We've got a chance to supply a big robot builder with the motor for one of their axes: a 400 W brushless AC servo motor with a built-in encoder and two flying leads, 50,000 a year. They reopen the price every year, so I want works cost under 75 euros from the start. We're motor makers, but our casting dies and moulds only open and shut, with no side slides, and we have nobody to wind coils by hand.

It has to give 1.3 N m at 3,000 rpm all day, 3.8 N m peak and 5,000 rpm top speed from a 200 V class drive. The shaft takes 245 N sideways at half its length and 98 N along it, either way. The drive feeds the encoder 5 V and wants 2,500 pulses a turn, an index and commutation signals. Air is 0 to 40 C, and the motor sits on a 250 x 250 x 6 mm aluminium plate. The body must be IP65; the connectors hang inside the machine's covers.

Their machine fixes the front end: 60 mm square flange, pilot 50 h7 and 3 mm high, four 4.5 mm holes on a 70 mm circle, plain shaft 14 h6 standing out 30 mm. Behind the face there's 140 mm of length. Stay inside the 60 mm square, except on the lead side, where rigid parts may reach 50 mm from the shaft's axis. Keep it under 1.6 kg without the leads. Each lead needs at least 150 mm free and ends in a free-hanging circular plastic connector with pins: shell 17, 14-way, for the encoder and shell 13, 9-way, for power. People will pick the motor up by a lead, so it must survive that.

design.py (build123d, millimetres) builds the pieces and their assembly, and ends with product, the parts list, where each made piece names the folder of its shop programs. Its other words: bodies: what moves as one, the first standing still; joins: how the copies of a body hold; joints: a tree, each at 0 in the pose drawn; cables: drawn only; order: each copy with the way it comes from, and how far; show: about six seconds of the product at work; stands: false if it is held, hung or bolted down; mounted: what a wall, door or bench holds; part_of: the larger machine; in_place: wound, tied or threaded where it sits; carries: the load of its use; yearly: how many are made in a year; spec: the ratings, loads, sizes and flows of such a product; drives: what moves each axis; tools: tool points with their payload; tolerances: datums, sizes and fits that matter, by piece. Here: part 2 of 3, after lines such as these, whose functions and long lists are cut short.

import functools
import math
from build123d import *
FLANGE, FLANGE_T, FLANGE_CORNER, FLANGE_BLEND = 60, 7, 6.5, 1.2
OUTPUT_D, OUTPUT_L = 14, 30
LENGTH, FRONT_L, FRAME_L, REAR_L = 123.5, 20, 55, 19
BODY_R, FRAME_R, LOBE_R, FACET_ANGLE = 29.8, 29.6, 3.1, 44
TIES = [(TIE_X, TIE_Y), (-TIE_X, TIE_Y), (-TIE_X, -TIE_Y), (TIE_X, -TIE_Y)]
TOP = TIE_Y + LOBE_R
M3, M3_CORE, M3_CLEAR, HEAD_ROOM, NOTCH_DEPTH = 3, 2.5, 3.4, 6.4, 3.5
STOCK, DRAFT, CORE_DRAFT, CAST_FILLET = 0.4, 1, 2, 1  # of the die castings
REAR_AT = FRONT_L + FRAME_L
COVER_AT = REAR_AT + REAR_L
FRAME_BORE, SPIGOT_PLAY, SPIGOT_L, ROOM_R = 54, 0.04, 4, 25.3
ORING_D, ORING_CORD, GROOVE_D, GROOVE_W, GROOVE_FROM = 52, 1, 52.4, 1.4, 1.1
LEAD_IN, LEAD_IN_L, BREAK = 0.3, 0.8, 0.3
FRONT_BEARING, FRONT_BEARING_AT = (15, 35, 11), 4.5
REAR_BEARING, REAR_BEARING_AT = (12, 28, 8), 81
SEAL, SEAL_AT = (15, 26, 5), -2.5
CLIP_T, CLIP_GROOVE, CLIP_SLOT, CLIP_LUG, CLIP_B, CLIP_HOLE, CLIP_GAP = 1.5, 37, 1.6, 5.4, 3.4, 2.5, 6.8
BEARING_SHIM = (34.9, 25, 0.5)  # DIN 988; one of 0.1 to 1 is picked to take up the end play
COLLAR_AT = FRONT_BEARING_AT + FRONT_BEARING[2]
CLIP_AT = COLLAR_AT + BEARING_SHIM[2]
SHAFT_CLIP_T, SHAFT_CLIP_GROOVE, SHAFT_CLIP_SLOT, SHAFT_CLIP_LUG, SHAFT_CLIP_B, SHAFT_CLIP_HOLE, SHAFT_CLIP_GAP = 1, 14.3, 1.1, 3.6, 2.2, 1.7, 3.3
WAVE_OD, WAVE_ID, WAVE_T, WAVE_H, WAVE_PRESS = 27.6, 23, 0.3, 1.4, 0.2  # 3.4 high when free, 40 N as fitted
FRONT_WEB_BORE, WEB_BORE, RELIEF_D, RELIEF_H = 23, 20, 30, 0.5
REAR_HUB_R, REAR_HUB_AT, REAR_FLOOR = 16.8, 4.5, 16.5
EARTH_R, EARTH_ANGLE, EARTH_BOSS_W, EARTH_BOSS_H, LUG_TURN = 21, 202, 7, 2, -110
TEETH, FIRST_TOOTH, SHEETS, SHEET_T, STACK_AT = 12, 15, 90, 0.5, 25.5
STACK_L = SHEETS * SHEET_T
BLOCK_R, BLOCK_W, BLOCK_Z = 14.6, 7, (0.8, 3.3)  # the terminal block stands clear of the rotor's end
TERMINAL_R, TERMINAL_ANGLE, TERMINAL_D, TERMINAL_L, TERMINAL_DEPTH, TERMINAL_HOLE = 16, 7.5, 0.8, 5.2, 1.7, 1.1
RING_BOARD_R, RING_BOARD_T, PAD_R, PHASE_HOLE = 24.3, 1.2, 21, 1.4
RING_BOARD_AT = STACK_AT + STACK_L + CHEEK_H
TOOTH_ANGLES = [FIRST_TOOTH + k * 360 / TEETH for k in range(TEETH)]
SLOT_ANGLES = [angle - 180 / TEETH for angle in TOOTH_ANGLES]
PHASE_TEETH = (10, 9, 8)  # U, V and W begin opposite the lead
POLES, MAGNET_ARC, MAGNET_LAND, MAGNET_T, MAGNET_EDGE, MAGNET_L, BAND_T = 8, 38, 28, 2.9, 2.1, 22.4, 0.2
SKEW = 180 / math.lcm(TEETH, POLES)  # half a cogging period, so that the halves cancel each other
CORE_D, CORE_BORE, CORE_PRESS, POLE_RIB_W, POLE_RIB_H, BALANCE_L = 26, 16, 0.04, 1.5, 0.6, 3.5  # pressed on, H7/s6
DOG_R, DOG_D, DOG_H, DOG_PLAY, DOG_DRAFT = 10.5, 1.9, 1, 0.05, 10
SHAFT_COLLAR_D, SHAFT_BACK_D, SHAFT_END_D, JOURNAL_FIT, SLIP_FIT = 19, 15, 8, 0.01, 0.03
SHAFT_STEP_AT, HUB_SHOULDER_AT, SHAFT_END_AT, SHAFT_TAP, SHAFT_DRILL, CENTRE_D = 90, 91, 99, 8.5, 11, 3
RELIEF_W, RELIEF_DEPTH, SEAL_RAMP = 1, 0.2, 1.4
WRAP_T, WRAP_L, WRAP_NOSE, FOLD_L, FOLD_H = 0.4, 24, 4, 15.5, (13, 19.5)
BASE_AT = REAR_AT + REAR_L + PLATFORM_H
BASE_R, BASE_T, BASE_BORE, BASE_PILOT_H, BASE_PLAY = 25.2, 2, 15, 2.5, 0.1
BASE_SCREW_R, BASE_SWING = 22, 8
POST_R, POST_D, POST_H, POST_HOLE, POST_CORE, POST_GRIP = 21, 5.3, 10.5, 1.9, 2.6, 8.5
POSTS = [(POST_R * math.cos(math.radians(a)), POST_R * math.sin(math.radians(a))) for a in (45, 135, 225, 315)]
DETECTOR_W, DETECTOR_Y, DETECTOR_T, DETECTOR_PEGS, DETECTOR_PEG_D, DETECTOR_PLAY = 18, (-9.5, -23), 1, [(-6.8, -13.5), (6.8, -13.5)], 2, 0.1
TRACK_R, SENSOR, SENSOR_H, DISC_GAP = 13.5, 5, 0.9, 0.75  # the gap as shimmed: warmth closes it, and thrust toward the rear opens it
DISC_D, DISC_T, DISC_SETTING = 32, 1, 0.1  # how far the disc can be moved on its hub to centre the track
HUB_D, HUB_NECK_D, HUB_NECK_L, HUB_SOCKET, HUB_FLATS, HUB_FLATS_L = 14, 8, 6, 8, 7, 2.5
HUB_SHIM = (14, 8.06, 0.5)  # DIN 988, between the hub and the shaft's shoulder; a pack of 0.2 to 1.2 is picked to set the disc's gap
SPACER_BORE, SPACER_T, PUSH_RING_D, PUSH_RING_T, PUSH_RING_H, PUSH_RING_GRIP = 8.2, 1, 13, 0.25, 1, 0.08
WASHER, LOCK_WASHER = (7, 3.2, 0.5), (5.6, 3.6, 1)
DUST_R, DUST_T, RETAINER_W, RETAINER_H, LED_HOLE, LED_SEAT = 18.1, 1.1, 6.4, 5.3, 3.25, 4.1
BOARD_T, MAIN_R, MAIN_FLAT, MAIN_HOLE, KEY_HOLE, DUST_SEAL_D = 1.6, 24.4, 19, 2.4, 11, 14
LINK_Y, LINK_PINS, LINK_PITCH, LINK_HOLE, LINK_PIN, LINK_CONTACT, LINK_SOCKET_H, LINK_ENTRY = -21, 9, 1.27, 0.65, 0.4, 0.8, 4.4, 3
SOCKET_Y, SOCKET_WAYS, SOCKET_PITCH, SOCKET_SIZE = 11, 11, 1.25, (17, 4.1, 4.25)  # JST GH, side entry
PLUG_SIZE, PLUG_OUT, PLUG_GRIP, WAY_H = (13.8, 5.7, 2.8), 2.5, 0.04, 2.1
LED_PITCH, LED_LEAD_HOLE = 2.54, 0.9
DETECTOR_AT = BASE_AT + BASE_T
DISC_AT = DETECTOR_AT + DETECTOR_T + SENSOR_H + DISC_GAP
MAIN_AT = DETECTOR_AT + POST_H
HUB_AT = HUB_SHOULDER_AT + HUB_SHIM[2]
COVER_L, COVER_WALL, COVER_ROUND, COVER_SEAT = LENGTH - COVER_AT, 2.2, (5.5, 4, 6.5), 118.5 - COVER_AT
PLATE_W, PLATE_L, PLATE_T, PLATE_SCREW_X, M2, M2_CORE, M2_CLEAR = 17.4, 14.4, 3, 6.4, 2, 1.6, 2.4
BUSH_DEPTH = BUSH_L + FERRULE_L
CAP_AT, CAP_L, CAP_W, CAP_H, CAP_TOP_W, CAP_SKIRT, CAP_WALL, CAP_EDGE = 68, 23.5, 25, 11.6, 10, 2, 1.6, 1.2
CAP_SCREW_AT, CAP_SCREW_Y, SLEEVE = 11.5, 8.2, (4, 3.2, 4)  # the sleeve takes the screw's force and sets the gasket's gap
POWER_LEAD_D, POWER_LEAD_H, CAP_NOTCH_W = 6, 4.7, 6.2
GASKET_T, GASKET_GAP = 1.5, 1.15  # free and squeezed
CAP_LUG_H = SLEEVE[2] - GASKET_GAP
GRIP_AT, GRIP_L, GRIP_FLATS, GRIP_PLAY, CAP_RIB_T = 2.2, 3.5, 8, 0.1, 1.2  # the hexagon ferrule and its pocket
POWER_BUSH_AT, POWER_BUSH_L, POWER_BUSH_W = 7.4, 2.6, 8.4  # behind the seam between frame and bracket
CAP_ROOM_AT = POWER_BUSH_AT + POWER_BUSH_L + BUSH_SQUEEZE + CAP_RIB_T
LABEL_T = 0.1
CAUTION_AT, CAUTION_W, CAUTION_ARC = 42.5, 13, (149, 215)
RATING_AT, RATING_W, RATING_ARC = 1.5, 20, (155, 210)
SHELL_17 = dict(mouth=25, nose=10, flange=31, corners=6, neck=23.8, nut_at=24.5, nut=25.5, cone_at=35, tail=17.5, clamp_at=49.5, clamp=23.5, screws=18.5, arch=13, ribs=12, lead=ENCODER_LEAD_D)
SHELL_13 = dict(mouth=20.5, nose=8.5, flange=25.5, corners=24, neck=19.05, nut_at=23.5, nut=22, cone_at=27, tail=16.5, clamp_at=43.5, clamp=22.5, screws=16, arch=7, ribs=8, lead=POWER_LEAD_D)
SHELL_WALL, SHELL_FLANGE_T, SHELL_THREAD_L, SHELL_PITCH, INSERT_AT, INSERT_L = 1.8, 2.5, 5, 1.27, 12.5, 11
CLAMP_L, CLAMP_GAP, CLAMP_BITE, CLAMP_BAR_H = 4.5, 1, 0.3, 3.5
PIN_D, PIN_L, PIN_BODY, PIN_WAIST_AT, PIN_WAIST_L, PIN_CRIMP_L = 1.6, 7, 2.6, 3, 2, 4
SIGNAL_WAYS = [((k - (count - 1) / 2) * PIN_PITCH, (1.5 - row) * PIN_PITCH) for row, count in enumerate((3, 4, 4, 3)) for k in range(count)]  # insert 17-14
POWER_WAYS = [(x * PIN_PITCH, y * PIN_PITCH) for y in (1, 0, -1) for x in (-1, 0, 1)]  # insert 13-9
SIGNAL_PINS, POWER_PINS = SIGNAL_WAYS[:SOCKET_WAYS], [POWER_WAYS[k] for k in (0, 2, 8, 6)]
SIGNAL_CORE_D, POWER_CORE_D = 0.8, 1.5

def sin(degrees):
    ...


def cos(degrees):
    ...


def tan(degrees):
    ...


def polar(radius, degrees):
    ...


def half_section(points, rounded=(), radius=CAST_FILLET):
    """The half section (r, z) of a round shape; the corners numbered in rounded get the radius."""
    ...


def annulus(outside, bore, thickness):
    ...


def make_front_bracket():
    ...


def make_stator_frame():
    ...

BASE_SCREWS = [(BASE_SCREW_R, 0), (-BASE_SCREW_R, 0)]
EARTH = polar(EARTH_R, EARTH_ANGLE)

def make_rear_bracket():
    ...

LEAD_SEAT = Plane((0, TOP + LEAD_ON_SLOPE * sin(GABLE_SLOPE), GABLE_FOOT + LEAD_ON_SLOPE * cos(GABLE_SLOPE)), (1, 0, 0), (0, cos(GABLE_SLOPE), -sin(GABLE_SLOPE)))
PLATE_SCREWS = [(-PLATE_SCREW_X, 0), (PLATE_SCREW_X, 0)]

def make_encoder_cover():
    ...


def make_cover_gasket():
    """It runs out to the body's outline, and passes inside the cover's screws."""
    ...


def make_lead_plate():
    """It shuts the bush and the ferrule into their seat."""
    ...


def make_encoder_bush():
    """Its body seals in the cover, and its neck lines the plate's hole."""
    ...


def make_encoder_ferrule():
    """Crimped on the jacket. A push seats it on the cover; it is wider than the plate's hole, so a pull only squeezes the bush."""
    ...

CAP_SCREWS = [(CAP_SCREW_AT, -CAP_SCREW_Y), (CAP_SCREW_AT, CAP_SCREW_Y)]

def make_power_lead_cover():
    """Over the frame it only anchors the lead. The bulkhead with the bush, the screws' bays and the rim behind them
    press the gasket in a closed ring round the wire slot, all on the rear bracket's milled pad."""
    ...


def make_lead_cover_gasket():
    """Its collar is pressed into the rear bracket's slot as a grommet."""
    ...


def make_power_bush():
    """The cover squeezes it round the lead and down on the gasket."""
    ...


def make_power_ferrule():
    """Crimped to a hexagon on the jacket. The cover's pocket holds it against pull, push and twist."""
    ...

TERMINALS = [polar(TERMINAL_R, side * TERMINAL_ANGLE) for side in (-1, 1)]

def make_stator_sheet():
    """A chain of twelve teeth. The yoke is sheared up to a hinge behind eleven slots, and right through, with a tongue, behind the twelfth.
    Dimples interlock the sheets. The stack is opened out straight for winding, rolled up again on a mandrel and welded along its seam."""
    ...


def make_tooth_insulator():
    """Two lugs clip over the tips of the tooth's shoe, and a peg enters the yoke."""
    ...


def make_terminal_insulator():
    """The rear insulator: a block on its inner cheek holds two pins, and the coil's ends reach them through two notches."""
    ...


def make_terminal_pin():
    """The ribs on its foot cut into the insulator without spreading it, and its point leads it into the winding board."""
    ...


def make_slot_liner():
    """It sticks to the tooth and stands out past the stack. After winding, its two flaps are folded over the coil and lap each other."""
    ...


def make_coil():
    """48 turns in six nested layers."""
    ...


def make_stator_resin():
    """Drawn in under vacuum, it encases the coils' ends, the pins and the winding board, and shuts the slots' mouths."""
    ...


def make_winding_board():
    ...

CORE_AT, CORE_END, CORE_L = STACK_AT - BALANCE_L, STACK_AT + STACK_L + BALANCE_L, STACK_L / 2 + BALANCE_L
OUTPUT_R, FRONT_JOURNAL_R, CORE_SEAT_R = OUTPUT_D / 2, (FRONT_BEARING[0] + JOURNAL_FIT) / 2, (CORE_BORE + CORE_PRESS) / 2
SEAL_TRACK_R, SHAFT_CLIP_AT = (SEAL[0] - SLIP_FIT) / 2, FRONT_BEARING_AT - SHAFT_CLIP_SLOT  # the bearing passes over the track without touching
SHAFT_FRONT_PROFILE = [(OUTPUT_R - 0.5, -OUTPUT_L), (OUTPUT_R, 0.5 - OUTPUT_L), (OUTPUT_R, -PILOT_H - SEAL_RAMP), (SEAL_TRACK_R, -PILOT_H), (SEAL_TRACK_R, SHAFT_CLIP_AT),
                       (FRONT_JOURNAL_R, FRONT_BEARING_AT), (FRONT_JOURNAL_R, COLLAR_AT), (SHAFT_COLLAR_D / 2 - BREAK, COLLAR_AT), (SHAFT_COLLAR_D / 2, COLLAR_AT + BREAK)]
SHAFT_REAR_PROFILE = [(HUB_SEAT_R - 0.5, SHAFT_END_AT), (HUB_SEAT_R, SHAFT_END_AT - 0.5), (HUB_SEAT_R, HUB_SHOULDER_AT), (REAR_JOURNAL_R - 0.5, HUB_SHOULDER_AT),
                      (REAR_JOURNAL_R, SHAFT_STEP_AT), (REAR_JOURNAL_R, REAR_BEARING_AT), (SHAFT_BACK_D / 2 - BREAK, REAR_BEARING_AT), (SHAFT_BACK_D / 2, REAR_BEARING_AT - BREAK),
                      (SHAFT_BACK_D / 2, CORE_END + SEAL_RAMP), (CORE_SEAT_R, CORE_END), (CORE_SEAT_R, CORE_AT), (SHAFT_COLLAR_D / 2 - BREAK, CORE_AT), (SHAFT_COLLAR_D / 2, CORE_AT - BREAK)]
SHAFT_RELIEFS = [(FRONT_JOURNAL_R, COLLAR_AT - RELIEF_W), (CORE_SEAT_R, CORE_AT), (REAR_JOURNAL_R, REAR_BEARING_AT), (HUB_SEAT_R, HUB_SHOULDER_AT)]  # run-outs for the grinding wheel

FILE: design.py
@functools.cache
def make_shaft():
    end = SHAFT_END_AT
    tapped = [(M3 / 2 + BREAK, end), (M3 / 2, end - BREAK), (M3 / 2, end - SHAFT_TAP), (M3_CORE / 2, end - SHAFT_TAP), (M3_CORE / 2, end - SHAFT_DRILL), (0, end - SHAFT_DRILL - M3_CORE / 2 / tan(59))]
    centre = [(0, CENTRE_D / 2 / tan(30) - OUTPUT_L), (CENTRE_D / 2, -OUTPUT_L)]
    with BuildPart() as shaft:
        revolve(half_section([*centre, *SHAFT_FRONT_PROFILE, *SHAFT_REAR_PROFILE[::-1], *tapped]), Axis.Z)
        for r, z in SHAFT_RELIEFS:
            revolve(half_section([(r - RELIEF_DEPTH, z), (r + 0.1, z), (r + 0.1, z + RELIEF_W), (r - RELIEF_DEPTH, z + RELIEF_W)]), Axis.Z, mode=Mode.SUBTRACT)
        with Locations((0, 0, SHAFT_CLIP_AT)):
            add(annulus(SHAFT_COLLAR_D, SHAFT_CLIP_GROOVE, SHAFT_CLIP_SLOT), mode=Mode.SUBTRACT)
    return shaft.part


POLE_ANGLES = [SKEW / 2 + k * 360 / POLES for k in range(POLES)]
BALANCE_R = CORE_D / 2 + POLE_RIB_H


def core_section():
    with BuildSketch() as section:
        Circle(CORE_D / 2)
        with PolarLocations(CORE_D / 2, POLES, POLE_ANGLES[0] + 180 / POLES):
            Rectangle(4 * POLE_RIB_H, POLE_RIB_W)
        Circle(BALANCE_R, mode=Mode.INTERSECT)
    return section.sketch


@functools.cache
def make_rotor_core():
    """One half of the core. Ribs space the magnets, and the collar stops them and is drilled to balance the rotor.
    Two halves meet face to face, dog in pit, which sets their skew."""
    with BuildPart() as core:
        extrude(core_section(), amount=STACK_L / 2)
        with BuildSketch(Plane.XY.offset(STACK_L / 2)):
            Circle(BALANCE_R)
        extrude(amount=BALANCE_L)
        with BuildSketch():
            with Locations((0, DOG_R)):
                Circle(DOG_D / 2)
        extrude(amount=-DOG_H, taper=DOG_DRAFT)
        with BuildSketch():
            with Locations((0, -DOG_R)):
                Circle(DOG_D / 2 + DOG_PLAY)
        extrude(amount=DOG_H + 2 * DOG_PLAY, taper=DOG_DRAFT, mode=Mode.SUBTRACT)
        bore = CORE_BORE / 2
        revolve(half_section([(0, 0), (bore + BREAK, 0), (bore, BREAK), (bore, CORE_L - BREAK), (bore + BREAK, CORE_L), (0, CORE_L)]), Axis.Z, mode=Mode.SUBTRACT)
    return core.part


GLUE_LINE = 0.03


def make_magnet():
    inner, edge, outer = (CORE_D / 2 + t for t in (GLUE_LINE, MAGNET_EDGE, MAGNET_T))
    arc, land = MAGNET_ARC / 2, MAGNET_LAND / 2
    with BuildPart() as magnet:
        with BuildSketch():
            with BuildLine():
                Polyline(polar(inner, arc), polar(edge, arc), polar(outer, land))
                mirror(about=Plane.XZ)
                CenterArc((0, 0), inner, -arc, MAGNET_ARC)
                CenterArc((0, 0), outer, -land, MAGNET_LAND)
            make_face()
        extrude(amount=MAGNET_L)
    return magnet.part


def make_magnet_band():
    with BuildPart() as band:
        with BuildSketch():
            Circle(CORE_D / 2 + MAGNET_T + BAND_T)
            Circle(CORE_D / 2 + MAGNET_T, mode=Mode.SUBTRACT)
        extrude(amount=STACK_L)
    return band.part


def make_shaft_wrap():
    """Rust-preventive tape round the output end, its two ends stuck together in a fold. It comes off before use."""
    r = OUTPUT_R + WRAP_T
    with BuildPart() as wrap:
        revolve(half_section([(0, -WRAP_NOSE), (r / 2, 0.5 - WRAP_NOSE), (r, -1), (r, WRAP_L), (OUTPUT_R, WRAP_L), (OUTPUT_R, 0), (0, -1)]), Axis.Z)
        with BuildSketch(Plane.YZ):
            Polygon((r - 1.5, 1.5 - WRAP_NOSE), (FOLD_H[0], 0.5), (FOLD_H[1], FOLD_L), (r - WRAP_T / 2, FOLD_L), (r - WRAP_T / 2, -0.5), align=None)
        extrude(amount=WRAP_T / 2, both=True)
    return wrap.part


# ---- Encoder ----

DETECTOR_MID, DETECTOR_L = sum(DETECTOR_Y) / 2, DETECTOR_Y[0] - DETECTOR_Y[1]
LINK_XS = [(k - (LINK_PINS - 1) / 2) * LINK_PITCH for k in range(LINK_PINS)]


@functools.cache
def make_encoder_base():
    with BuildPart() as base:
        with BuildSketch():
            Circle(BASE_R)
        extrude(amount=BASE_T, taper=CORE_DRAFT)
        with BuildSketch():  # pilot in the rear bracket's bore
            Circle((WEB_BORE - BASE_PLAY) / 2)
        extrude(amount=-BASE_PILOT_H)
        chamfer(base.edges().group_by(Axis.Z)[0], 0.5)
        with BuildSketch(Plane.XY.offset(BASE_T)):
            with Locations(*POSTS):
                Circle(POST_D / 2)
        extrude(amount=POST_H, taper=0.7 * DRAFT)
        with BuildSketch(Plane.XY.offset(BASE_T)):
            with Locations(*DETECTOR_PEGS):
                Circle((DETECTOR_PEG_D - DETECTOR_PLAY) / 2)
        extrude(amount=DETECTOR_T + 0.3, taper=DRAFT)
        with BuildSketch(Plane.XY.offset(-BASE_PILOT_H)):
            Circle(BASE_BORE / 2 + 0.15)
        extrude(amount=BASE_PILOT_H + BASE_T, taper=1.5 * DRAFT, mode=Mode.SUBTRACT)
        with BuildSketch():  # slots in which the commutation angle is trimmed, and room under the link's pins
            for side in (0, 180):
                SlotArc(Edge.make_circle(BASE_SCREW_R, start_angle=side - BASE_SWING, end_angle=side + BASE_SWING), M3_CLEAR)
            with Locations((0, LINK_Y)):
                SlotOverall(LINK_PINS * LINK_PITCH + 2, 2.4)
        extrude(amount=BASE_T, mode=Mode.SUBTRACT)
        top = BASE_T + POST_H
        with Locations(*[(x, y, top) for x, y in POSTS]):
            Cone(POST_HOLE / 2 - 0.07, POST_HOLE / 2, POST_GRIP, align=(Align.CENTER, Align.CENTER, Align.MAX), mode=Mode.SUBTRACT)
        with Locations(*POSTS):
            Cone(POST_CORE / 2, POST_CORE / 2 - 0.1, top - POST_GRIP, align=(Align.CENTER, Align.CENTER, Align.MIN), mode=Mode.SUBTRACT)
    return base.part


@functools.cache
def make_dust_ring():
    lean = POST_H * tan(DRAFT)
    with BuildPart() as ring:
        revolve(half_section([(DUST_R - DUST_T, 0), (DUST_R, 0), (DUST_R - lean, POST_H), (DUST_R - DUST_T - lean, POST_H)]), Axis.Z)
        inner, outer = TRACK_R - RETAINER_W / 2, DUST_R - DUST_T + 0.1
        with BuildSketch(Plane.XY.offset(POST_H)):  # retainer of the emitter
            with Locations((0, -(inner + outer) / 2)):
                RectangleRounded(RETAINER_W, outer - inner, 0.5)
        extrude(amount=-RETAINER_H, taper=DRAFT)
        with Locations((0, -TRACK_R, POST_H)):
            Cone(LED_HOLE / 2, LED_HOLE / 2 + 0.08, RETAINER_H, align=(Align.CENTER, Align.CENTER, Align.MAX), mode=Mode.SUBTRACT)
            Cylinder(LED_SEAT / 2, 1.1, align=(Align.CENTER, Align.CENTER, Align.MAX), mode=Mode.SUBTRACT)
        with BuildSketch():  # notch that keys the ring on the detector board
            with Locations((0, DETECTOR_MID)):
                Rectangle(DETECTOR_W + 0.4, DETECTOR_L)
        extrude(amount=DETECTOR_T + 0.1, mode=Mode.SUBTRACT)
    return ring.part


def make_detector_board():
    with BuildPart() as board:
        with BuildSketch():
            with Locations((0, DETECTOR_MID)):
                RectangleRounded(DETECTOR_W, DETECTOR_L, 1)
            with Locations(*DETECTOR_PEGS):
                Circle(DETECTOR_PEG_D / 2, mode=Mode.SUBTRACT)
            with Locations(*[(x, LINK_Y) for x in LINK_XS]):
                Circle(LINK_HOLE / 2, mode=Mode.SUBTRACT)
        extrude(amount=DETECTOR_T)
    return board.part


def main_board_outline():
    with BuildSketch() as outline:
        Circle(MAIN_R)
        with Locations((0, MAIN_FLAT)):  # flats: for the lead, and for a driver on the base's screws
            Rectangle(2 * MAIN_FLAT, 2 * MAIN_R, align=(Align.CENTER, Align.MAX), mode=Mode.INTERSECT)
    return outline.sketch


def make_encoder_board():
    with BuildPart() as board:
        extrude(main_board_outline(), amount=BOARD_T)
        Hole(KEY_HOLE / 2)  # for a tube key on the hub's flats, with the driver inside it
        with Locations(*POSTS):
            Hole(MAIN_HOLE / 2)
        with Locations(*[(x, LINK_Y) for x in LINK_XS]):
            Hole(LINK_HOLE / 2)
        with Locations((-LED_PITCH / 2, -TRACK_R), (LED_PITCH / 2, -TRACK_R)):
            Hole(LED_LEAD_HOLE / 2)
    return board.part


HUB_STEP = DISC_AT - HUB_AT
HUB_L = HUB_STEP + HUB_NECK_L
HUB_PROFILE = [(HUB_NECK_D / 2 - 0.5, HUB_L), (HUB_NECK_D / 2, HUB_L - 0.5), (HUB_NECK_D / 2, HUB_STEP), (HUB_D / 2, HUB_STEP)]
HUB_BORE_PROFILE = [(SHAFT_END_D / 2 + BREAK, 0), (SHAFT_END_D / 2, BREAK), (SHAFT_END_D / 2, HUB_SOCKET), (M3_CLEAR / 2, HUB_SOCKET)]


def make_disc_hub():
    """Its socket centres it, and its screw clamps its mouth on the shim and the shaft's shoulder, at any angle; the flats hold it meanwhile."""
    with BuildPart() as hub:
        revolve(half_section([(M3_CLEAR / 2, HUB_L), *HUB_PROFILE, (HUB_D / 2, BREAK), (HUB_D / 2 - BREAK, 0), *HUB_BORE_PROFILE]), Axis.Z)
        with BuildSketch(Plane.XY.offset(HUB_L)):
            Circle(HUB_D / 2)
            Rectangle(HUB_D, HUB_FLATS, mode=Mode.SUBTRACT)
        extrude(amount=-HUB_FLATS_L, mode=Mode.SUBTRACT)
    return hub.part


def make_code_disc():
    return annulus(DISC_D, HUB_NECK_D + 2 * DISC_SETTING, DISC_T)


def make_disc_spacer():
    return annulus(HUB_D, SPACER_BORE, SPACER_T)


def make_push_on_ring():
    bore, rim = (HUB_NECK_D - PUSH_RING_GRIP) / 2, PUSH_RING_D / 2
    with BuildPart() as ring:
        revolve(half_section([(rim, 0), (rim, PUSH_RING_T), (rim - 1, PUSH_RING_T), (bore, PUSH_RING_H), (bore, PUSH_RING_H - PUSH_RING_T), (rim - 1, 0)]), Axis.Z)
        with PolarLocations(bore, 6):
            Box(2.4, 0.6, 3 * PUSH_RING_H, mode=Mode.SUBTRACT)
    return ring.part


def make_photo_sensor():
    with BuildPart() as sensor:
        Box(SENSOR, SENSOR, SENSOR_H, align=(Align.CENTER, Align.CENTER, Align.MIN))
    return sensor.part


def make_dust_seal():
    with BuildPart() as seal:
        Cylinder(DUST_SEAL_D / 2, LABEL_T, align=(Align.CENTER, Align.CENTER, Align.MIN))
    return seal.part


def make_emitter():
    """3 mm LED."""
    with BuildPart() as led:
        revolve(half_section([(0, 0), (1.9, 0), (1.9, 1), (1.5, 1), (1.5, 5.16), (0, 5.16)], (4,), 1.4), Axis.Z)
        with Locations((-LED_PITCH / 2, 0), (LED_PITCH / 2, 0)):
            Box(0.5, 0.5, BOARD_T + 1, align=(Align.CENTER, Align.CENTER, Align.MAX))
    return led.part


def link_strip(length, width, high, way):
    """The insulator of the header or the socket between the two boards."""
    with BuildPart() as strip:
        with BuildSketch():
            Rectangle(length, width)
            with Locations(*[(x, 0) for x in LINK_XS]):
                Rectangle(way, way, mode=Mode.SUBTRACT)
        extrude(amount=high)
    return strip.part


def make_board_link():
    return link_strip(LINK_PINS * LINK_PITCH, 2.1, 2.5, LINK_PIN)


def make_link_socket():
    return link_strip(LINK_PINS * LINK_PITCH + 0.4, 2.2, -LINK_SOCKET_H, LINK_CONTACT)


def make_link_pin():
    with BuildPart() as pin:
        with BuildSketch(Plane.XY.offset(-DETECTOR_T - 0.8)):
            Rectangle(LINK_PIN, LINK_PIN)
        extrude(amount=0.8 + POST_H - LINK_SOCKET_H + LINK_ENTRY)
    return pin.part


def make_link_contact():
    """A fork that grips the pin, and its tail."""
    with BuildPart() as fork:
        Box(LINK_CONTACT, LINK_CONTACT, LINK_SOCKET_H, align=(Align.CENTER, Align.CENTER, Align.MAX))
        Box(LINK_PIN, LINK_PIN, BOARD_T + 0.8, align=(Align.CENTER, Align.CENTER, Align.MIN))
        with Locations((0, 0, -LINK_SOCKET_H)):
            Box(LINK_PIN - PLUG_GRIP, LINK_PIN, LINK_ENTRY + 0.6, align=(Align.CENTER, Align.CENTER, Align.MIN), mode=Mode.SUBTRACT)
    return fork.part


WAY_XS = [((SOCKET_WAYS - 1) / 2 - k) * SOCKET_PITCH for k in range(SOCKET_WAYS)]


def plug_body(play=0):
    """The plug's housing with its key rib, about the socket's mouth."""
    width, length, high = PLUG_SIZE
    with BuildPart() as body:
        with BuildSketch(Plane.XZ.offset(-PLUG_OUT)):
            with Locations((0, WAY_H)):
                Rectangle(width + play, high + play)
            with Locations((0, WAY_H + high / 2)):
                Rectangle(4 + play, 0.8 + play)
        extrude(amount=length)
    return body.part


def make_lead_socket():
    with BuildPart() as socket:
        Box(*SOCKET_SIZE, align=(Align.CENTER, Align.MAX, Align.MIN))
        add(plug_body(-PLUG_GRIP), mode=Mode.SUBTRACT)
    return socket.part


def make_lead_plug():
    with BuildPart() as plug:
        add(plug_body())
        with BuildSketch(Plane.XZ.offset(-PLUG_OUT)):
            with Locations(*[(x, WAY_H) for x in WAY_XS]):
                Rectangle(0.9, 1.2)
        extrude(amount=2, mode=Mode.SUBTRACT)
    return plug.part


# ---- Standard parts ----

def bearing_ring(size, outer):
    """A ring of a shielded deep-groove bearing; shields and balls are drawn as one with the outer ring"""
    bore, outside, width = size[0] / 2, size[1] / 2, size[2]
    land = bore + 0.32 * (outside - bore)
    if outer:
        rim = outside - 0.25 * (outside - bore)
        half = [(land - 0.9, 0.45 * width), (land + 0.25, 0.3 * width), (land + 0.25, 0.4), (rim, 0.4), (rim, 0), (outside - 0.4, 0), (outside, 0.4)]
    else:
        half = [(bore, 0.4), (bore + 0.4, 0), (land, 0), (land, 0.33 * width), (land - 0.92, 0.45 * width)]
    with BuildPart() as ring:
        revolve(half_section([*half, *[(r, width - z) for r, z in half[::-1]]]), Axis.Z)
    return ring.part


def make_oil_seal():
    r, room, w = SEAL_TRACK_R, SEAL[1] / 2 - SEAL_TRACK_R, SEAL[2]
    case = [(0.93, 0), (1, 0.1), (1, 0.9), (0.93, 1), (0.76, 1), (0.72, 0.95), (0.72, 0.28)]
    lip = [(0.3, 0.28), (0.25, 0.42), (0.3, 0.56), (0.42, 0.6), (0.42, 0.74), (0.36, 0.88), (0.3, 0.95), (0.23, 0.95), (0, 0.72), (0.205, 0.28), (0.22, 0)]
    with BuildPart() as seal:
        revolve(half_section([*[(r + a * room, b * w) for a, b in case], *[(r + a * w, b * w) for a, b in lip]]), Axis.Z)
    return seal.part


def make_bore_circlip():
    outer = CLIP_GROOVE / 2
    reach, across = outer - CLIP_LUG + CLIP_HOLE, CLIP_GAP / 2 + CLIP_HOLE
    turn = math.degrees(math.asin(across / reach))
    with BuildPart() as ring:
        with BuildSketch() as flat:
            Circle(outer + CLIP_B)
            with Locations((0, -0.2 * CLIP_B)):
                Circle(outer - 0.8 * CLIP_B, mode=Mode.SUBTRACT)
            with Locations(Rot(0, 0, turn) * Pos(-CLIP_GAP / 4, -outer)):
                Rectangle(2 * CLIP_HOLE + CLIP_GAP / 2, 2 * CLIP_LUG)
            mirror(about=Plane.YZ)
            Circle(outer, mode=Mode.INTERSECT)
            Rectangle(CLIP_GAP, 2 * outer, align=(Align.CENTER, Align.MAX), mode=Mode.SUBTRACT)
            fillet(flat.vertices(), 0.2 * CLIP_B)
            with Locations(*[(side * across, -reach * cos(turn)) for side in (-1, 1)]):
                Circle(CLIP_HOLE / 2, mode=Mode.SUBTRACT)
        extrude(amount=CLIP_T)
    return ring.part


def make_shaft_circlip():
    inner, across = SHAFT_CLIP_GROOVE / 2, SHAFT_CLIP_GAP / 2 + SHAFT_CLIP_HOLE
    reach = inner + SHAFT_CLIP_LUG - SHAFT_CLIP_HOLE
    with BuildPart() as ring:
        with BuildSketch() as flat:
            with Locations((0, 0.2 * SHAFT_CLIP_B)):
                Circle(inner + 0.8 * SHAFT_CLIP_B)
            with Locations((-across, -0.6 * inner), (across, -0.6 * inner)):
                Rectangle(2 * SHAFT_CLIP_HOLE, inner + SHAFT_CLIP_LUG, align=(Align.CENTER, Align.MAX))
            Circle(inner + SHAFT_CLIP_LUG, mode=Mode.INTERSECT)
            Circle(inner, mode=Mode.SUBTRACT)
            Rectangle(SHAFT_CLIP_GAP, 2 * reach, align=(Align.CENTER, Align.MAX), mode=Mode.SUBTRACT)
            fillet(flat.vertices(), 0.15 * SHAFT_CLIP_B)
            with Locations(*[(side * across, -math.sqrt(reach ** 2 - across ** 2)) for side in (-1, 1)]):
                Circle(SHAFT_CLIP_HOLE / 2, mode=Mode.SUBTRACT)
        extrude(amount=SHAFT_CLIP_T)
    return ring.part


def make_lock_washer():
    """DIN 7980, pressed flat."""
    with BuildPart() as washer:
        add(annulus(*LOCK_WASHER))
        with Locations(Location((LOCK_WASHER[0] / 2, 0, LOCK_WASHER[2] / 2), (30, 0, 0))):
            Box(LOCK_WASHER[0] / 2, 0.2, 4 * LOCK_WASHER[2], mode=Mode.SUBTRACT)
    return washer.part


def make_wave_washer():
    wave = (WAVE_H + WAVE_PRESS - WAVE_T) / 2
    rims = [Edge.make_spline([(*polar(d / 2, a), wave + wave * cos(3 * a)) for a in range(0, 360, 10)], periodic=True) for d in (WAVE_ID, WAVE_OD)]
    with BuildPart() as washer:
        extrude(Face.make_surface_from_curves(*rims), amount=WAVE_T, dir=(0, 0, 1))
    return washer.part


def make_o_ring():
    with BuildPart() as ring:
        Torus((GROOVE_D + ORING_CORD) / 2, ORING_CORD / 2)
    return ring.part


def cap_screw(length):
    """ISO 4762 M3."""
    with BuildPart() as screw:
        revolve(half_section([(0, -length), (1.15, -length), (M3 / 2, 0.36 - length), (M3 / 2, 0), (2.75, 0), (2.75, 2.7), (2.5, 3), (0, 3)]), Axis.Z)
        with BuildSketch(Plane.XY.offset(3)):
            RegularPolygon(1.25, 6, major_radius=False)
        extrude(amount=-1.65, mode=Mode.SUBTRACT)
    return screw.part


def pan_screw(d, length, head, high, point=0.36):
    """A pan head with a cross recess: ISO 7045, or with a long point a tapping screw."""
    tip = d / 2 - point if point < 1 else d / 10
    with BuildPart() as screw:
        revolve(half_section([(0, -length), (tip, -length), (d / 2, point - length), (d / 2, 0), (head / 2, 0), (head / 2, high), (0, high)], (5,), 0.55 * high), Axis.Z)
        with BuildSketch(Plane.XY.offset(high)):
            Rectangle(0.55 * head, 0.13 * head)
            Rectangle(0.13 * head, 0.55 * head)
        extrude(amount=-0.55 * high, mode=Mode.SUBTRACT)
    return screw.part


LUG_T, LUG_BARREL_D, LUG_BARREL_AT, LUG_BARREL_L = 0.75, 3.3, 4.2, 4.8


def make_earth_lug():
    with BuildPart() as lug:
        with BuildSketch():
            Circle(2.85)
            Rectangle(LUG_BARREL_AT + 0.6, 2.8, align=(Align.MIN, Align.CENTER))
            Circle(1.6, mode=Mode.SUBTRACT)
        extrude(amount=LUG_T)
        with BuildSketch(Plane.YZ.offset(LUG_BARREL_AT)):
            with Locations((0, LUG_BARREL_D / 2)):
                Circle(LUG_BARREL_D / 2)
                Circle(LUG_BARREL_D / 2 - LUG_T, mode=Mode.SUBTRACT)
        extrude(amount=LUG_BARREL_L)
    return lug.part


def label(radius, width, arc, taper=0):
    far = radius - width * tan(taper)
    with BuildPart() as film:
        revolve(half_section([(radius, 0), (radius + LABEL_T, 0), (far + LABEL_T, width), (far, width)]), Axis.Z, arc[1] - arc[0])
    return film.part


# ---- Connectors: z runs from the mouth to the lead ----

def contact_form():
    """A crimp pin's outer form; the insert's catch lies in its waist."""
    end, pin, body, waist = INSERT_AT + INSERT_L, PIN_D / 2, PIN_BODY / 2, INSERT_AT + PIN_WAIST_AT
    with BuildPart() as form:
        revolve(half_section([(0, INSERT_AT - PIN_L), (pin, INSERT_AT - PIN_L), (pin, INSERT_AT), (body, INSERT_AT + 0.5), (body, waist), (pin, waist), (pin, waist + PIN_WAIST_L),
                              (body, waist + PIN_WAIST_L), (body, end), (0, end)], (1,), 0.6), Axis.Z)
    return form.part

def receptacle(size, ways):
    """The coupling thread on its nose is drawn as rings"""
    mouth, neck, nose, end = size["mouth"] / 2, size["neck"] / 2, size["nose"], size["nut_at"] + SHELL_THREAD_L
    ridges = [point for z in range(1, int(nose) - 1, 3) for point in ((mouth - 0.7, z + 1.2), (mouth - 0.7, z + 2), (mouth, z + 2.4))]
    inside = [(neck - SHELL_WALL, end), (neck - SHELL_WALL, INSERT_AT + INSERT_L), (0, INSERT_AT + INSERT_L), (0, INSERT_AT), (mouth - SHELL_WALL, INSERT_AT), (mouth - SHELL_WALL, 0.5), (mouth - SHELL_WALL + 0.5, 0)]
    outside = [(mouth - 0.4, 0), (mouth, 0.4), (mouth, 1.8), *[p for r, z in ridges for p in ([(r, z), (r, z + 1.4)] if r == mouth else [(r, z)]) if p[1] < nose], (mouth, nose), (mouth, nose + 1), (neck, nose + SHELL_FLANGE_T + 1), (neck, end)]
    with BuildPart() as shell:
        revolve(half_section([*outside, *inside]), Axis.Z)
        with BuildSketch(Plane.XY.offset(nose)) as flange:
            RegularPolygon(size["flange"] / 2 + 0.3, size["corners"])
            fillet(flange.vertices(), 2)
            Circle(mouth - 1, mode=Mode.SUBTRACT)
        extrude(amount=SHELL_FLANGE_T)
        with Locations((0, mouth - SHELL_WALL, 1.5)):  # key
            Box(2, 1.6, INSERT_AT - 1.5, align=(Align.CENTER, Align.CENTER, Align.MIN))
        with Locations(*ways):
            add(contact_form(), mode=Mode.SUBTRACT)
    return shell.part


def clamp_jaw(size, side):
    """The saddle (side -1) or the bar (side 1) of a backshell's cable clamp."""
    with BuildSketch(Plane.XY.offset(size["clamp_at"])) as jaw:
        if side < 0:
            Circle(size["clamp"] / 2)
        else:
            with Locations((0, size["arch"] / 2)):
                Ellipse(size["screws"] / 2 - 2.9, size["arch"] / 2)
            RectangleRounded(size["screws"] + 5.5, 2 * CLAMP_BAR_H, 0.8)
        with Locations((0, side * CLAMP_GAP / 2)):
            Rectangle(2 * size["clamp"], 2 * size["clamp"], align=(Align.CENTER, Align.MAX if side > 0 else Align.MIN), mode=Mode.SUBTRACT)
        Circle(size["lead"] / 2 - CLAMP_BITE, mode=Mode.SUBTRACT)
    return jaw.sketch


def clamp_holes(size, d):
    with BuildSketch(Plane.XZ) as holes:
        with Locations(*[(side * size["screws"] / 2, size["clamp_at"] + CLAMP_L / 2) for side in (-1, 1)]):
            Circle(d / 2)
    return holes.sketch


def backshell(size):
    nut, neck, tail, start, cone, end = size["nut"] / 2, size["neck"] / 2, size["tail"] / 2, size["nut_at"], size["cone_at"], size["clamp_at"]
    seat = start + SHELL_THREAD_L
    with BuildPart() as shell:
        revolve(half_section([(neck, start), (nut + 0.4, start), (nut + 0.4, start + 1.5), (nut, start + 2), (nut - 0.3, cone), (tail, end - 1), (tail, end), (size["lead"] / 2 + 0.8, end),
                              (size["lead"] / 2 + 0.8, end - 1.5), (tail - SHELL_WALL, end - 1.5), (neck - SHELL_WALL, max(cone, seat + 0.5)), (neck - SHELL_WALL, seat), (neck, seat)]), Axis.Z)
        with BuildSketch(Plane.XY.offset(start + 1.5)):  # grip ribs
            with PolarLocations(nut, size["ribs"], 25):
                RectangleRounded(1.3, 2.2, 0.4)
        extrude(amount=cone - start - 1.5)
        extrude(clamp_jaw(size, -1), amount=CLAMP_L)
        extrude(clamp_holes(size, 2.3), amount=size["clamp"], mode=Mode.SUBTRACT)
    return shell.part


def clamp_bar(size):
    with BuildPart() as bar:
        extrude(clamp_jaw(size, 1), amount=CLAMP_L)
        if size["arch"] > 2 * CLAMP_BAR_H:
            with BuildSketch(Plane.XY.offset(size["clamp_at"])):  # the loop takes a thicker lead when the bar is turned over
                with Locations((0, size["arch"] / 2)):
                    Ellipse(size["screws"] / 2 - 4.1, size["arch"] / 2 - 1.2)
                Rectangle(size["clamp"], 2 * CLAMP_BAR_H + 3, mode=Mode.SUBTRACT)
            extrude(amount=CLAMP_L, mode=Mode.SUBTRACT)
        extrude(clamp_holes(size, 3.1), amount=-size["clamp"], mode=Mode.SUBTRACT)
    return bar.part


def make_contact():
    with BuildPart() as pin:
        add(contact_form())
        with Locations((0, 0, INSERT_AT + INSERT_L)):
            Hole(PIN_BODY / 2 - 0.4, PIN_CRIMP_L)
    return pin.part


# ---- Places ----

MOTOR = Plane((0, 0, FLANGE / 2), (0, 1, 0), (1, 0, 0)).location
FLIP = Rot(180, 0, 0)


def at(z, x=0, y=0, turn=0):
    return MOTOR * Pos(x, y, z) * Rot(0, 0, turn)


def lying(mouth, heading, pitch, roll):
    return Plane(mouth, (-sin(heading), cos(heading), 0), (cos(pitch) * cos(heading), cos(pitch) * sin(heading), sin(pitch))).location * Rot(0, 0, roll)


STACK_MID = STACK_AT + STACK_L / 2
MAGNETS = [at(STACK_MID) * side * Rot(0, 0, angle) * Pos(0, 0, STACK_L / 2 - MAGNET_L) for side in (FLIP, Pos()) for angle in POLE_ANGLES]
CAP = Pos(CAP_AT, 0, FLANGE / 2 + TOP + GASKET_GAP)
GLAND = at(COVER_AT) * LEAD_SEAT.location
LUG = at(REAR_AT + REAR_FLOOR - EARTH_BOSS_H, *EARTH, EARTH_ANGLE + LUG_TURN) * FLIP
SOCKET = at(MAIN_AT + BOARD_T, 0, SOCKET_Y, 180)
SIGNAL_END, SIGNAL_CLAMP_ROLL = lying((12.3, -174.5, 11.3), 120, 29, -8), -20
POWER_END, POWER_CLAMP_ROLL = lying((0, -64, 9.5), 131, 24, 0), 170
SIGNAL_CLAMP, POWER_CLAMP = SIGNAL_END * Rot(0, 0, SIGNAL_CLAMP_ROLL), POWER_END * Rot(0, 0, POWER_CLAMP_ROLL)
CLAMP_SCREWS = [place * Pos(side * size["screws"] / 2, CLAMP_BAR_H, size["clamp_at"] + CLAMP_L / 2) * Rot(-90, 0, 0) for place, size in ((SIGNAL_CLAMP, SHELL_17), (POWER_CLAMP, SHELL_13)) for side in (-1, 1)]

if __name__ == "__main__":
    sheet, insulator, liner, coil, magnet = make_stator_sheet(), make_tooth_insulator(), make_slot_liner(), make_coil(), make_magnet()
    tie_screw, cover_screw, o_ring, contact, washer = cap_screw(80), pan_screw(M3, 30, 5.6, 2.4), make_o_ring(), make_contact(), annulus(*WASHER)
    terminal_insulator, terminal_pin, rotor_core = make_terminal_insulator(), make_terminal_pin(), make_rotor_core()
    lock_washer, sleeve, plate_screw = make_lock_washer(), annulus(*SLEEVE), pan_screw(M2, 6, 4, 1.6, 0.24)
    screw_m3x8, board_screw, clamp_screw = pan_screw(M3, 8, 5.6, 2.4), pan_screw(2.2, 9.5, 4.2, 1.8, 1.75), pan_screw(2.9, 9.5, 5.5, 2.4, 2.3)
    link_pin, link_contact = make_link_pin(), make_link_contact()
    ring_middle = GROOVE_FROM + GROOVE_W / 2
    assembly = Compound(children=[
        at(0) * make_front_bracket(),  # Front bracket-1
        at(FRONT_L) * make_stator_frame(),  # Stator frame-1
        at(REAR_AT) * make_rear_bracket(),  # Rear bracket-1
        at(COVER_AT) * make_encoder_cover(),  # Encoder cover-1
        CAP * make_power_lead_cover(),  # Power lead cover-1
        *[at(STACK_AT + k * SHEET_T) * sheet for k in range(SHEETS)],  # Stator sheet
        *[at(STACK_AT, turn=angle) * FLIP * insulator for angle in TOOTH_ANGLES],  # Tooth insulator
        *[at(STACK_AT + STACK_L, turn=angle) * terminal_insulator for angle in TOOTH_ANGLES],  # Terminal insulator
        *[at(STACK_AT + STACK_L, turn=angle) * Pos(x, y, BLOCK_Z[1] - TERMINAL_DEPTH) * terminal_pin for x, y in TERMINALS for angle in TOOTH_ANGLES],  # Terminal pin
        *[at(STACK_MID, turn=angle) * side * liner for side in (Pos(), FLIP) for angle in TOOTH_ANGLES],  # Slot liner
        *[at(STACK_MID, turn=angle) * coil for angle in TOOTH_ANGLES],  # Coil
        at(STACK_MID) * make_stator_resin(),  # Stator resin-1
        at(RING_BOARD_AT) * make_winding_board(),  # Winding board-1
        at(0) * make_shaft(),  # Shaft-1
        *[at(STACK_MID) * side * rotor_core for side in (FLIP, Pos())],  # Rotor core
        *[place * magnet for place in MAGNETS],  # Magnet
        at(STACK_AT) * make_magnet_band(),  # Magnet band-1
        at(-OUTPUT_L) * make_shaft_wrap(),  # Shaft wrap-1
        at(FRONT_BEARING_AT) * bearing_ring(FRONT_BEARING, False),  # Front bearing inner ring-1
        at(FRONT_BEARING_AT) * bearing_ring(FRONT_BEARING, True),  # Front bearing outer ring-1
        at(REAR_BEARING_AT) * bearing_ring(REAR_BEARING, False),  # Rear bearing inner ring-1
        at(REAR_BEARING_AT) * bearing_ring(REAR_BEARING, True),  # Rear bearing outer ring-1
        at(COLLAR_AT) * annulus(*BEARING_SHIM),  # Bearing shim-1
        at(CLIP_AT) * make_bore_circlip(),  # Bore circlip-1
        at(FRONT_BEARING_AT - SHAFT_CLIP_T) * make_shaft_circlip(),  # Shaft circlip-1
        at(REAR_BEARING_AT + REAR_BEARING[2] - WAVE_PRESS) * make_wave_washer(),  # Wave washer-1
        at(SEAL_AT + SEAL[2]) * FLIP * make_oil_seal(),  # Oil seal-1
        *[at(z) * o_ring for z in (FRONT_L + ring_middle, REAR_AT - ring_middle)],  # O-ring
        *[at(NOTCH_DEPTH, x, y) * FLIP * tie_screw for x, y in TIES],  # Tie screw
        LUG * make_earth_lug(),  # Earth lug-1
        *[place * lock_washer for place in (LUG * Pos(0, 0, LUG_T), *[at(DETECTOR_AT + WASHER[2], x, y) for x, y in BASE_SCREWS])],  # Lock washer
        LUG * Pos(0, 0, LUG_T + LOCK_WASHER[2]) * pan_screw(M3, 6, 5.6, 2.4),  # Earth screw-1
        CAP * Pos(0, 0, -GASKET_GAP) * make_lead_cover_gasket(),  # Lead cover gasket-1
        CAP * Pos(POWER_BUSH_AT, 0, 0) * make_power_bush(),  # Power lead bush-1
        CAP * Pos(GRIP_AT, 0, POWER_LEAD_H) * Rot(0, 90, 0) * make_power_ferrule(),  # Power lead ferrule-1
        *[CAP * Pos(x, y, -GASKET_GAP) * sleeve for x, y in CAP_SCREWS],  # Lead cover sleeve
        *[CAP * Pos(x, y, CAP_LUG_H) * screw_m3x8 for x, y in CAP_SCREWS],  # Lead cover screw
        at(BASE_AT) * make_encoder_base(),  # Encoder base-1
        *[at(DETECTOR_AT, x, y) * washer for x, y in BASE_SCREWS],  # Base washer
        *[at(DETECTOR_AT + WASHER[2] + LOCK_WASHER[2], x, y) * screw_m3x8 for x, y in BASE_SCREWS],  # Base screw
        at(DETECTOR_AT) * make_detector_board(),  # Detector board-1
        at(DETECTOR_AT + DETECTOR_T, 0, -TRACK_R) * make_photo_sensor(),  # Photo sensor-1
        at(DETECTOR_AT + DETECTOR_T, 0, LINK_Y) * make_board_link(),  # Board link-1
        at(MAIN_AT, 0, LINK_Y) * make_link_socket(),  # Link socket-1
        *[at(DETECTOR_AT + DETECTOR_T, x, LINK_Y) * link_pin for x in LINK_XS],  # Link pin
        *[at(MAIN_AT, x, LINK_Y) * link_contact for x in LINK_XS],  # Link contact
        at(HUB_SHOULDER_AT) * annulus(*HUB_SHIM),  # Hub shim-1
        at(HUB_AT) * make_disc_hub(),  # Disc hub-1
        at(HUB_AT + HUB_L) * pan_screw(M3, 12, 5.6, 2.4),  # Hub screw-1
        at(DISC_AT) * make_code_disc(),  # Code disc-1
        at(DISC_AT + DISC_T) * make_disc_spacer(),  # Disc spacer-1
        at(DISC_AT + DISC_T + SPACER_T) * make_push_on_ring(),  # Push-on ring-1
        at(DETECTOR_AT) * make_dust_ring(),  # Dust ring-1
        at(MAIN_AT, 0, -TRACK_R) * FLIP * make_emitter(),  # Emitter-1
        at(MAIN_AT) * make_encoder_board(),  # Encoder board-1
        *[at(MAIN_AT + BOARD_T, x, y) * board_screw for x, y in POSTS],  # Board screw
        at(MAIN_AT + BOARD_T) * make_dust_seal(),  # Dust seal-1
        SOCKET * make_lead_socket(),  # Lead socket-1
        SOCKET * make_lead_plug(),  # Lead plug-1
        at(COVER_AT) * make_cover_gasket(),  # Cover gasket-1
        GLAND * make_encoder_bush(),  # Encoder lead bush-1
        GLAND * make_lead_plate(),  # Encoder lead plate-1
        *[GLAND * Pos(x, y, PLATE_T) * plate_screw for x, y in PLATE_SCREWS],  # Plate screw
        GLAND * Pos(0, 0, -BUSH_DEPTH) * make_encoder_ferrule(),  # Encoder lead ferrule-1
        *[at(COVER_AT + COVER_SEAT, x, y) * cover_screw for x, y in TIES],  # Cover screw
        at(CAUTION_AT, turn=CAUTION_ARC[0]) * label(FRAME_R, CAUTION_W, CAUTION_ARC),  # Caution label-1
        at(COVER_AT + RATING_AT, turn=RATING_ARC[0]) * label(BODY_R - RATING_AT * tan(DRAFT), RATING_W, RATING_ARC, DRAFT),  # Rating label-1
        SIGNAL_END * receptacle(SHELL_17, SIGNAL_WAYS),  # Encoder connector-1
        SIGNAL_CLAMP * backshell(SHELL_17),  # Encoder backshell-1
        SIGNAL_CLAMP * clamp_bar(SHELL_17),  # Encoder clamp bar-1
        *[SIGNAL_END * Pos(x, y) * contact for x, y in SIGNAL_PINS],  # Signal contact
        POWER_END * receptacle(SHELL_13, POWER_WAYS),  # Power connector-1
        POWER_CLAMP * backshell(SHELL_13),  # Power backshell-1
        POWER_CLAMP * clamp_bar(SHELL_13),  # Power clamp bar-1
        *[POWER_END * Pos(x, y) * contact for x, y in POWER_PINS],  # Power contact
        *[place * clamp_screw for place in CLAMP_SCREWS],  # Clamp screw
    ])


# ---- Wiring ----

def spot(place, point, way):
    """A cable's point and direction, given in the coordinates of a place."""
    here = (place * Pos(*point)).position
    return ["stator", list(here), list(((place * Pos(*point) * Pos(*way)).position - here).normalized())]


def lead(start, points, end):
    """A free length of cable: at each point it heads from the one before to the one after."""
    line = [Vector(p) for p in (start[1], *points, end[1])]
    heading = lambda a, b, c: ((b - a).normalized() + (c - b).normalized()).normalized()
    return [start, *[["stator", list(b), list(heading(a, b, c))] for a, b, c in zip(line, line[1:], line[2:])], end]


def wire(d, colour, *through):
    return {"d": d, "finish": f"{colour} plastic", "through": list(through)}


UP, DOWN, ALONG = (0, 0, 1), (0, 0, -1), (1, 0, 0)
JACKET_END, STRIPPED = 12, 42
encoder_lead = [spot(GLAND, (0, 0, -JACKET_END), UP),
                *lead(spot(GLAND, (0, 0, PLATE_T), UP), [(92, 0, 74.5), (80, -3, 79.5), (60, -9, 79), (34, -21, 77.5), (10, -38, 74), (-7, -58, 69.5), (-16, -80, 62.5), (-18.5, -103, 54), (-16, -120, 45)],
                      spot(SIGNAL_END, (0, 0, SHELL_17["clamp_at"] + CLAMP_L), DOWN)), spot(SIGNAL_END, (0, 0, STRIPPED), DOWN)]
power_lead = [spot(CAP, (CAP_ROOM_AT, 0, POWER_LEAD_H), (-1, 0, 0)),
              *lead(spot(CAP, (-2, 0, POWER_LEAD_H), (-1, 0, 0)), [(42, 7, 64.6), (20, 22, 63), (-4, 37, 57), (-26, 39, 51), (-42, 28, 44), (-47, 10, 39), (-42, -10, 35)],
                    spot(POWER_END, (0, 0, SHELL_13["clamp_at"] + CLAMP_L), DOWN)), spot(POWER_END, (0, 0, STRIPPED - 4), DOWN)]

POWER_COLOURS = ("red", "white", "black", "green")  # U, V, W, earth
CORE_LAY, CORE_BEND, CORE_RUN_AT = 0.85, 3 * POWER_CORE_D, 84.3


def core_entry(side, level):
    """A core's way from the jacket's end down through the slot, to where it turns round the bearing's hub."""
    bend = CORE_BEND + (1 + level) * CORE_LAY
    x, y, z = CAP_ROOM_AT + bend, side * CORE_LAY, POWER_LEAD_H + level * CORE_LAY
    return [spot(CAP, (CAP_ROOM_AT, y, z), ALONG), spot(CAP, (x, y, z - bend), DOWN), spot(MOTOR, (y, ROOM_R, CAP_AT + x), (0, -1, 0)), round_hub(90 - 12 * side, side, level)]


def round_hub(angle, side, level):
    return spot(MOTOR, (*polar(PAD_R, angle), CORE_RUN_AT + level * CORE_LAY), (side * sin(angle), -side * cos(angle), 0))


def phase_core(colour, side, level, tooth):
    """It runs unbroken half round the hub to its pad, 70 to 80 past the slot, and is soldered there while the bracket stands 45 off."""
    pad, sweep = polar(PAD_R, SLOT_ANGLES[tooth]), side * (90 - SLOT_ANGLES[tooth]) % 360 - math.degrees(CORE_BEND / PAD_R)
    return wire(POWER_CORE_D, colour, *core_entry(side, level), *[round_hub(90 - side * sweep * k / 4, side, level) for k in range(1, 5)],
                spot(MOTOR, (*pad, CORE_RUN_AT + level * CORE_LAY - CORE_BEND), DOWN), spot(MOTOR, (*pad, RING_BOARD_AT + RING_BOARD_T), DOWN))


power_cores = [phase_core(colour, side, level, tooth) for colour, (side, level), tooth in zip(POWER_COLOURS, ((1, -1), (1, 1), (-1, -1)), PHASE_TEETH)]
earth_core = wire(POWER_CORE_D, POWER_COLOURS[-1], *core_entry(-1, 1), round_hub(135, -1, 1),
                  spot(LUG, (LUG_BARREL_AT + LUG_BARREL_L + 1, 0, LUG_BARREL_D / 2), (-1, 0, 0)), spot(LUG, (LUG_BARREL_AT + 1, 0, LUG_BARREL_D / 2), (-1, 0, 0)))
power_tails = [wire(POWER_CORE_D, colour, spot(POWER_END, (0.21 * x, 0.21 * y, STRIPPED - 4), DOWN), spot(POWER_END, (x, y, INSERT_AT + INSERT_L), DOWN)) for colour, (x, y) in zip(POWER_COLOURS, POWER_PINS)]

SIGNAL_COLOURS = ("white", "black", "red", "pink", "green", "blue", "yellow", "orange", "light blue", "purple", "grey")  # 5 V, 0 V, A, /A, B, /B, Z, /Z, RX, /RX, shield
# The cores lie in a loop behind the board, which lets the cover stand 45 off while the plug is put in.
LOOP_Y, LOOP_FROM, LOOP_R = -7, 3, 3
BEHIND_BOARD = at(MAIN_AT + BOARD_T)
signal_cores = [wire(SIGNAL_CORE_D, colour, spot(GLAND, (-0.36 * x, 0.4 * (-1) ** k, -JACKET_END), DOWN), spot(BEHIND_BOARD, (-0.7 * x, MAIN_FLAT - 1, 3), (-0.06 * x, -1, 1.2)),
                     spot(BEHIND_BOARD, (-x, SOCKET_Y - 1, LOOP_FROM + 2 * LOOP_R), (0, -1, 0)),
                     *[spot(BEHIND_BOARD, (-x, LOOP_Y - LOOP_R * sin(a), LOOP_FROM + LOOP_R + LOOP_R * cos(a)), (0, -cos(a), -sin(a))) for a in (0, 90, 180)],
                     spot(SOCKET, (x, PLUG_OUT, WAY_H), (0, -1, 0))) for k, (colour, x) in enumerate(zip(SIGNAL_COLOURS, WAY_XS))]
signal_tails = [wire(SIGNAL_CORE_D, colour, spot(SIGNAL_END, (0.3 * x, 0.3 * y, STRIPPED), DOWN), spot(SIGNAL_END, (x, y, INSERT_AT + INSERT_L), DOWN)) for colour, (x, y) in zip(SIGNAL_COLOURS, SIGNAL_PINS)]


# ---- The product ----

def copies(name, count, first=1):
    return [f"{name}-{k}" for k in range(first, first + count)]


def put(names, way=None, travel=0):
    names = [names] if isinstance(names, str) else names
    return {"put": names, "from": list(way), "travel": travel} if way else {"put": names}


def made(folder, material, finish):
    return {"folder": folder, "material": material, "finish": finish}


def bought(name, material, finish, grams, **more):
    return {"bought": name, "material": material, "finish": finish, "grams": grams, **more}


def axis_of(place, way=UP):
    return spot(place, (0, 0, 0), way)[2]


def shell_thread(size, male):
    return [{"male": male, "d": size["neck"], "pitch": SHELL_PITCH, "from": [0, 0, size["nut_at"]], "to": [0, 0, size["nut_at"] + SHELL_THREAD_L]}]


def connector_steps(kind, contacts, screws, place):
    behind, above = axis_of(place), axis_of(place, (0, 1, 0))
    return {"group": f"{kind} connector", "steps": [put([f"{kind} connector-1", *contacts]), put(f"{kind} backshell-1", behind, 15), put(f"{kind} clamp bar-1", above, 15), put(screws, above, 20)]}


REAR, FRONT = (1, 0, 0), (-1, 0, 0)
sheets, coils, cores, magnets = copies("Stator sheet", SHEETS), copies("Coil", TEETH), copies("Rotor core", 2), copies("Magnet", 2 * POLES)
front_insulators, rear_insulators = copies("Tooth insulator", TEETH), copies("Terminal insulator", TEETH)
liners, terminals = copies("Slot liner", 2 * TEETH), copies("Terminal pin", 2 * TEETH)
signal_contacts, power_contacts = copies("Signal contact", len(SIGNAL_PINS)), copies("Power contact", len(POWER_PINS))
CPC_17, CPC_13 = "CPC free-hanging receptacle 17-14 with 11 crimp pins, 600 V 5 A", "CPC free-hanging receptacle 13-9 with 4 crimp pins, 600 V 13 A"
HEADER, HEADER_SOCKET = "pin header 1x9, 1.27 mm pitch, straight, long pins, 1 A", "pin header, female 1x9, 1.27 mm pitch, 4.4 mm high, 1 A"
link_pins, link_contacts = copies("Link pin", LINK_PINS), copies("Link contact", LINK_PINS)
OFF_WHITE, GASKET_GREY = "#ece5dc paint", "#9c9791 rubber"

product = {
    "name": "AC servo motor, 400 W, with encoder and leads",
    "yearly": 50000,
    "part_of": "robot or machine axis",
    "stands": False,
    "mounted": ["Front bracket-1"],
    "pieces": {
        "Front bracket": made("front_bracket", "aluminium A380", OFF_WHITE),
        "Stator frame": made("stator_frame", "aluminium 6063-T6", OFF_WHITE),
        "Rear bracket": made("rear_bracket", "aluminium A380", OFF_WHITE),
        "Encoder cover": made("encoder_cover", "aluminium A380", "#dcd8d0 paint"),
        "Encoder lead plate": made("encoder_lead_plate", "aluminium A380", "#dcd8d0 paint"),
        "Power lead cover": made("power_lead_cover", "PBT-GF30 V0", "#dcd6cf plastic"),
        "Stator sheet": made("stator_sheet", "electrical steel M400-50A", "grey steel"),
        "Tooth insulator": made("tooth_insulator", "PBT-GF30 V0", "#e9dfc0 plastic"),
        "Terminal insulator": made("terminal_insulator", "PBT-GF30 V0", "#e9dfc0 plastic"),
        "Winding board": made("winding_board", "FR4", "green plastic"),
        "Shaft": made("shaft", "steel C45", "bright steel"),
        "Rotor core": made("rotor_core", "sintered steel", "grey steel"),
        "Encoder base": made("encoder_base", "PPS-GF40", "black plastic"),
        "Dust ring": made("dust_ring", "PBT-GF30", "black plastic"),
        "Disc hub": made("disc_hub", "aluminium 6061-T6", "aluminium"),
        "Disc spacer": made("disc_spacer", "aluminium 5052-H32", "aluminium"),
        "Detector board": made("detector_board", "FR4", "green plastic"),
        "Encoder board": made("encoder_board", "FR4", "green plastic"),
        "Cover gasket": made("cover_gasket", "rubber NBR", GASKET_GREY),
        "Lead cover gasket": made("lead_cover_gasket", "rubber NBR", GASKET_GREY),
        "Power lead bush": made("power_lead_bush", "rubber NBR", "black rubber"),
        "Encoder lead bush": made("encoder_lead_bush", "rubber NBR", "black rubber"),
        "Coil": bought("enamelled copper wire 0.53 mm, grade 1, class F, 48 turns", "copper", "copper", 10.6),
        "Slot liner": bought("self-adhesive polyester slot insulation 0.125, class B, creased, 20 x 47", "PET", "white plastic", 0.16, flexible=True),
        "Terminal pin": bought("bobbin terminal pin 0.8 x 5.2, pointed, with a knurled foot", "brass", "tin", 0.02),
        "Stator resin": bought("filled epoxy potting resin, class F", "epoxy resin", "#7a4a22 plastic", 10),
        "Magnet": bought("NdFeB arc magnet N42SH, R15.9 x 2.9 x 22.4, 38 degrees, bevelled", "neodymium", "nickel", 4.4),
        "Magnet band": bought("aramid fabric tape, wetted with epoxy", "fabric", "#c9b037 plastic", 1.2),
        "Shaft wrap": bought("rust-preventive paper tape", "paper", "#b9a56e plastic", 0.6),
        "Front bearing inner ring": {"bought": "BEARING 6202"},
        "Front bearing outer ring": {"bought": "BEARING 6202"},
        "Rear bearing inner ring": {"bought": "BEARING 6001"},
        "Rear bearing outer ring": {"bought": "BEARING 6001"},
        "Bearing shim": bought("shim ring 25 x 35 x 0.5, steel, DIN 988", "steel", "bright steel", 1.8),
        "Bore circlip": bought("bore circlip DIN 472 35 x 1.5, groove 37 x 1.6", "spring steel", "blackened spring steel", 3.3, flexible=True),
        "Shaft circlip": bought("shaft circlip DIN 471 15 x 1, groove 14.3 x 1.1", "spring steel", "blackened spring steel", 0.72, flexible=True),
        "Wave washer": bought("wave spring washer for bearing 6001, 27.6 x 23 x 0.3, 40 N", "spring steel", "bright steel", 0.43, flexible=True),
        "Oil seal": bought("rotary shaft seal 15 x 26 x 5, type A, fkm", "rubber FKM", "black rubber", 4.5),
        "O-ring": {"bought": f"ORING {ORING_D}x{ORING_CORD}", "material": "rubber NBR"},
        "Tie screw": bought("long socket cap screw M3 x 80, class 10.9", "steel", "blackened steel", 4.9, threads=[{"male": True, "d": M3, "pitch": 0.5, "from": [0, 0, -62], "to": [0, 0, -80]}]),
        "Cover screw": {"bought": "ISO7045 M3x30", "finish": "blackened steel"},
        "Plate screw": {"bought": "ISO7045 M2x6", "finish": "blackened steel"},
        "Lead cover screw": {"bought": "ISO7045 M3x8", "finish": "blackened steel"},
        "Lead cover sleeve": bought("spacer sleeve 3.2 x 4 x 4", "stainless steel", "bright steel", 0.14),
        "Lock washer": bought("spring lock washer M3, DIN 7980, square section, 3.1 x 5.6 x 1", "zinc steel", "zinc steel", 0.1),
        "Base screw": {"bought": "ISO7045 M3x8"},
        "Base washer": {"bought": "ISO7089 M3"},
        "Hub shim": bought("shim ring 8 x 14 x 0.5, steel, DIN 988", "steel", "bright steel", 0.41),
        "Hub screw": {"bought": "ISO7045 M3x12 class 8.8"},  # tightened to 0.8 N m
        "Earth screw": {"bought": "ISO7045 M3x6"},
        "Board screw": {"bought": "TAPPING 2.2x9.5"},
        "Clamp screw": {"bought": "TAPPING 2.9x9.5", "finish": "zinc steel"},
        "Earth lug": bought("bare crimp ring terminal M3, 0.5-1.5 mm2", "copper, tinned", "tin", 0.42),
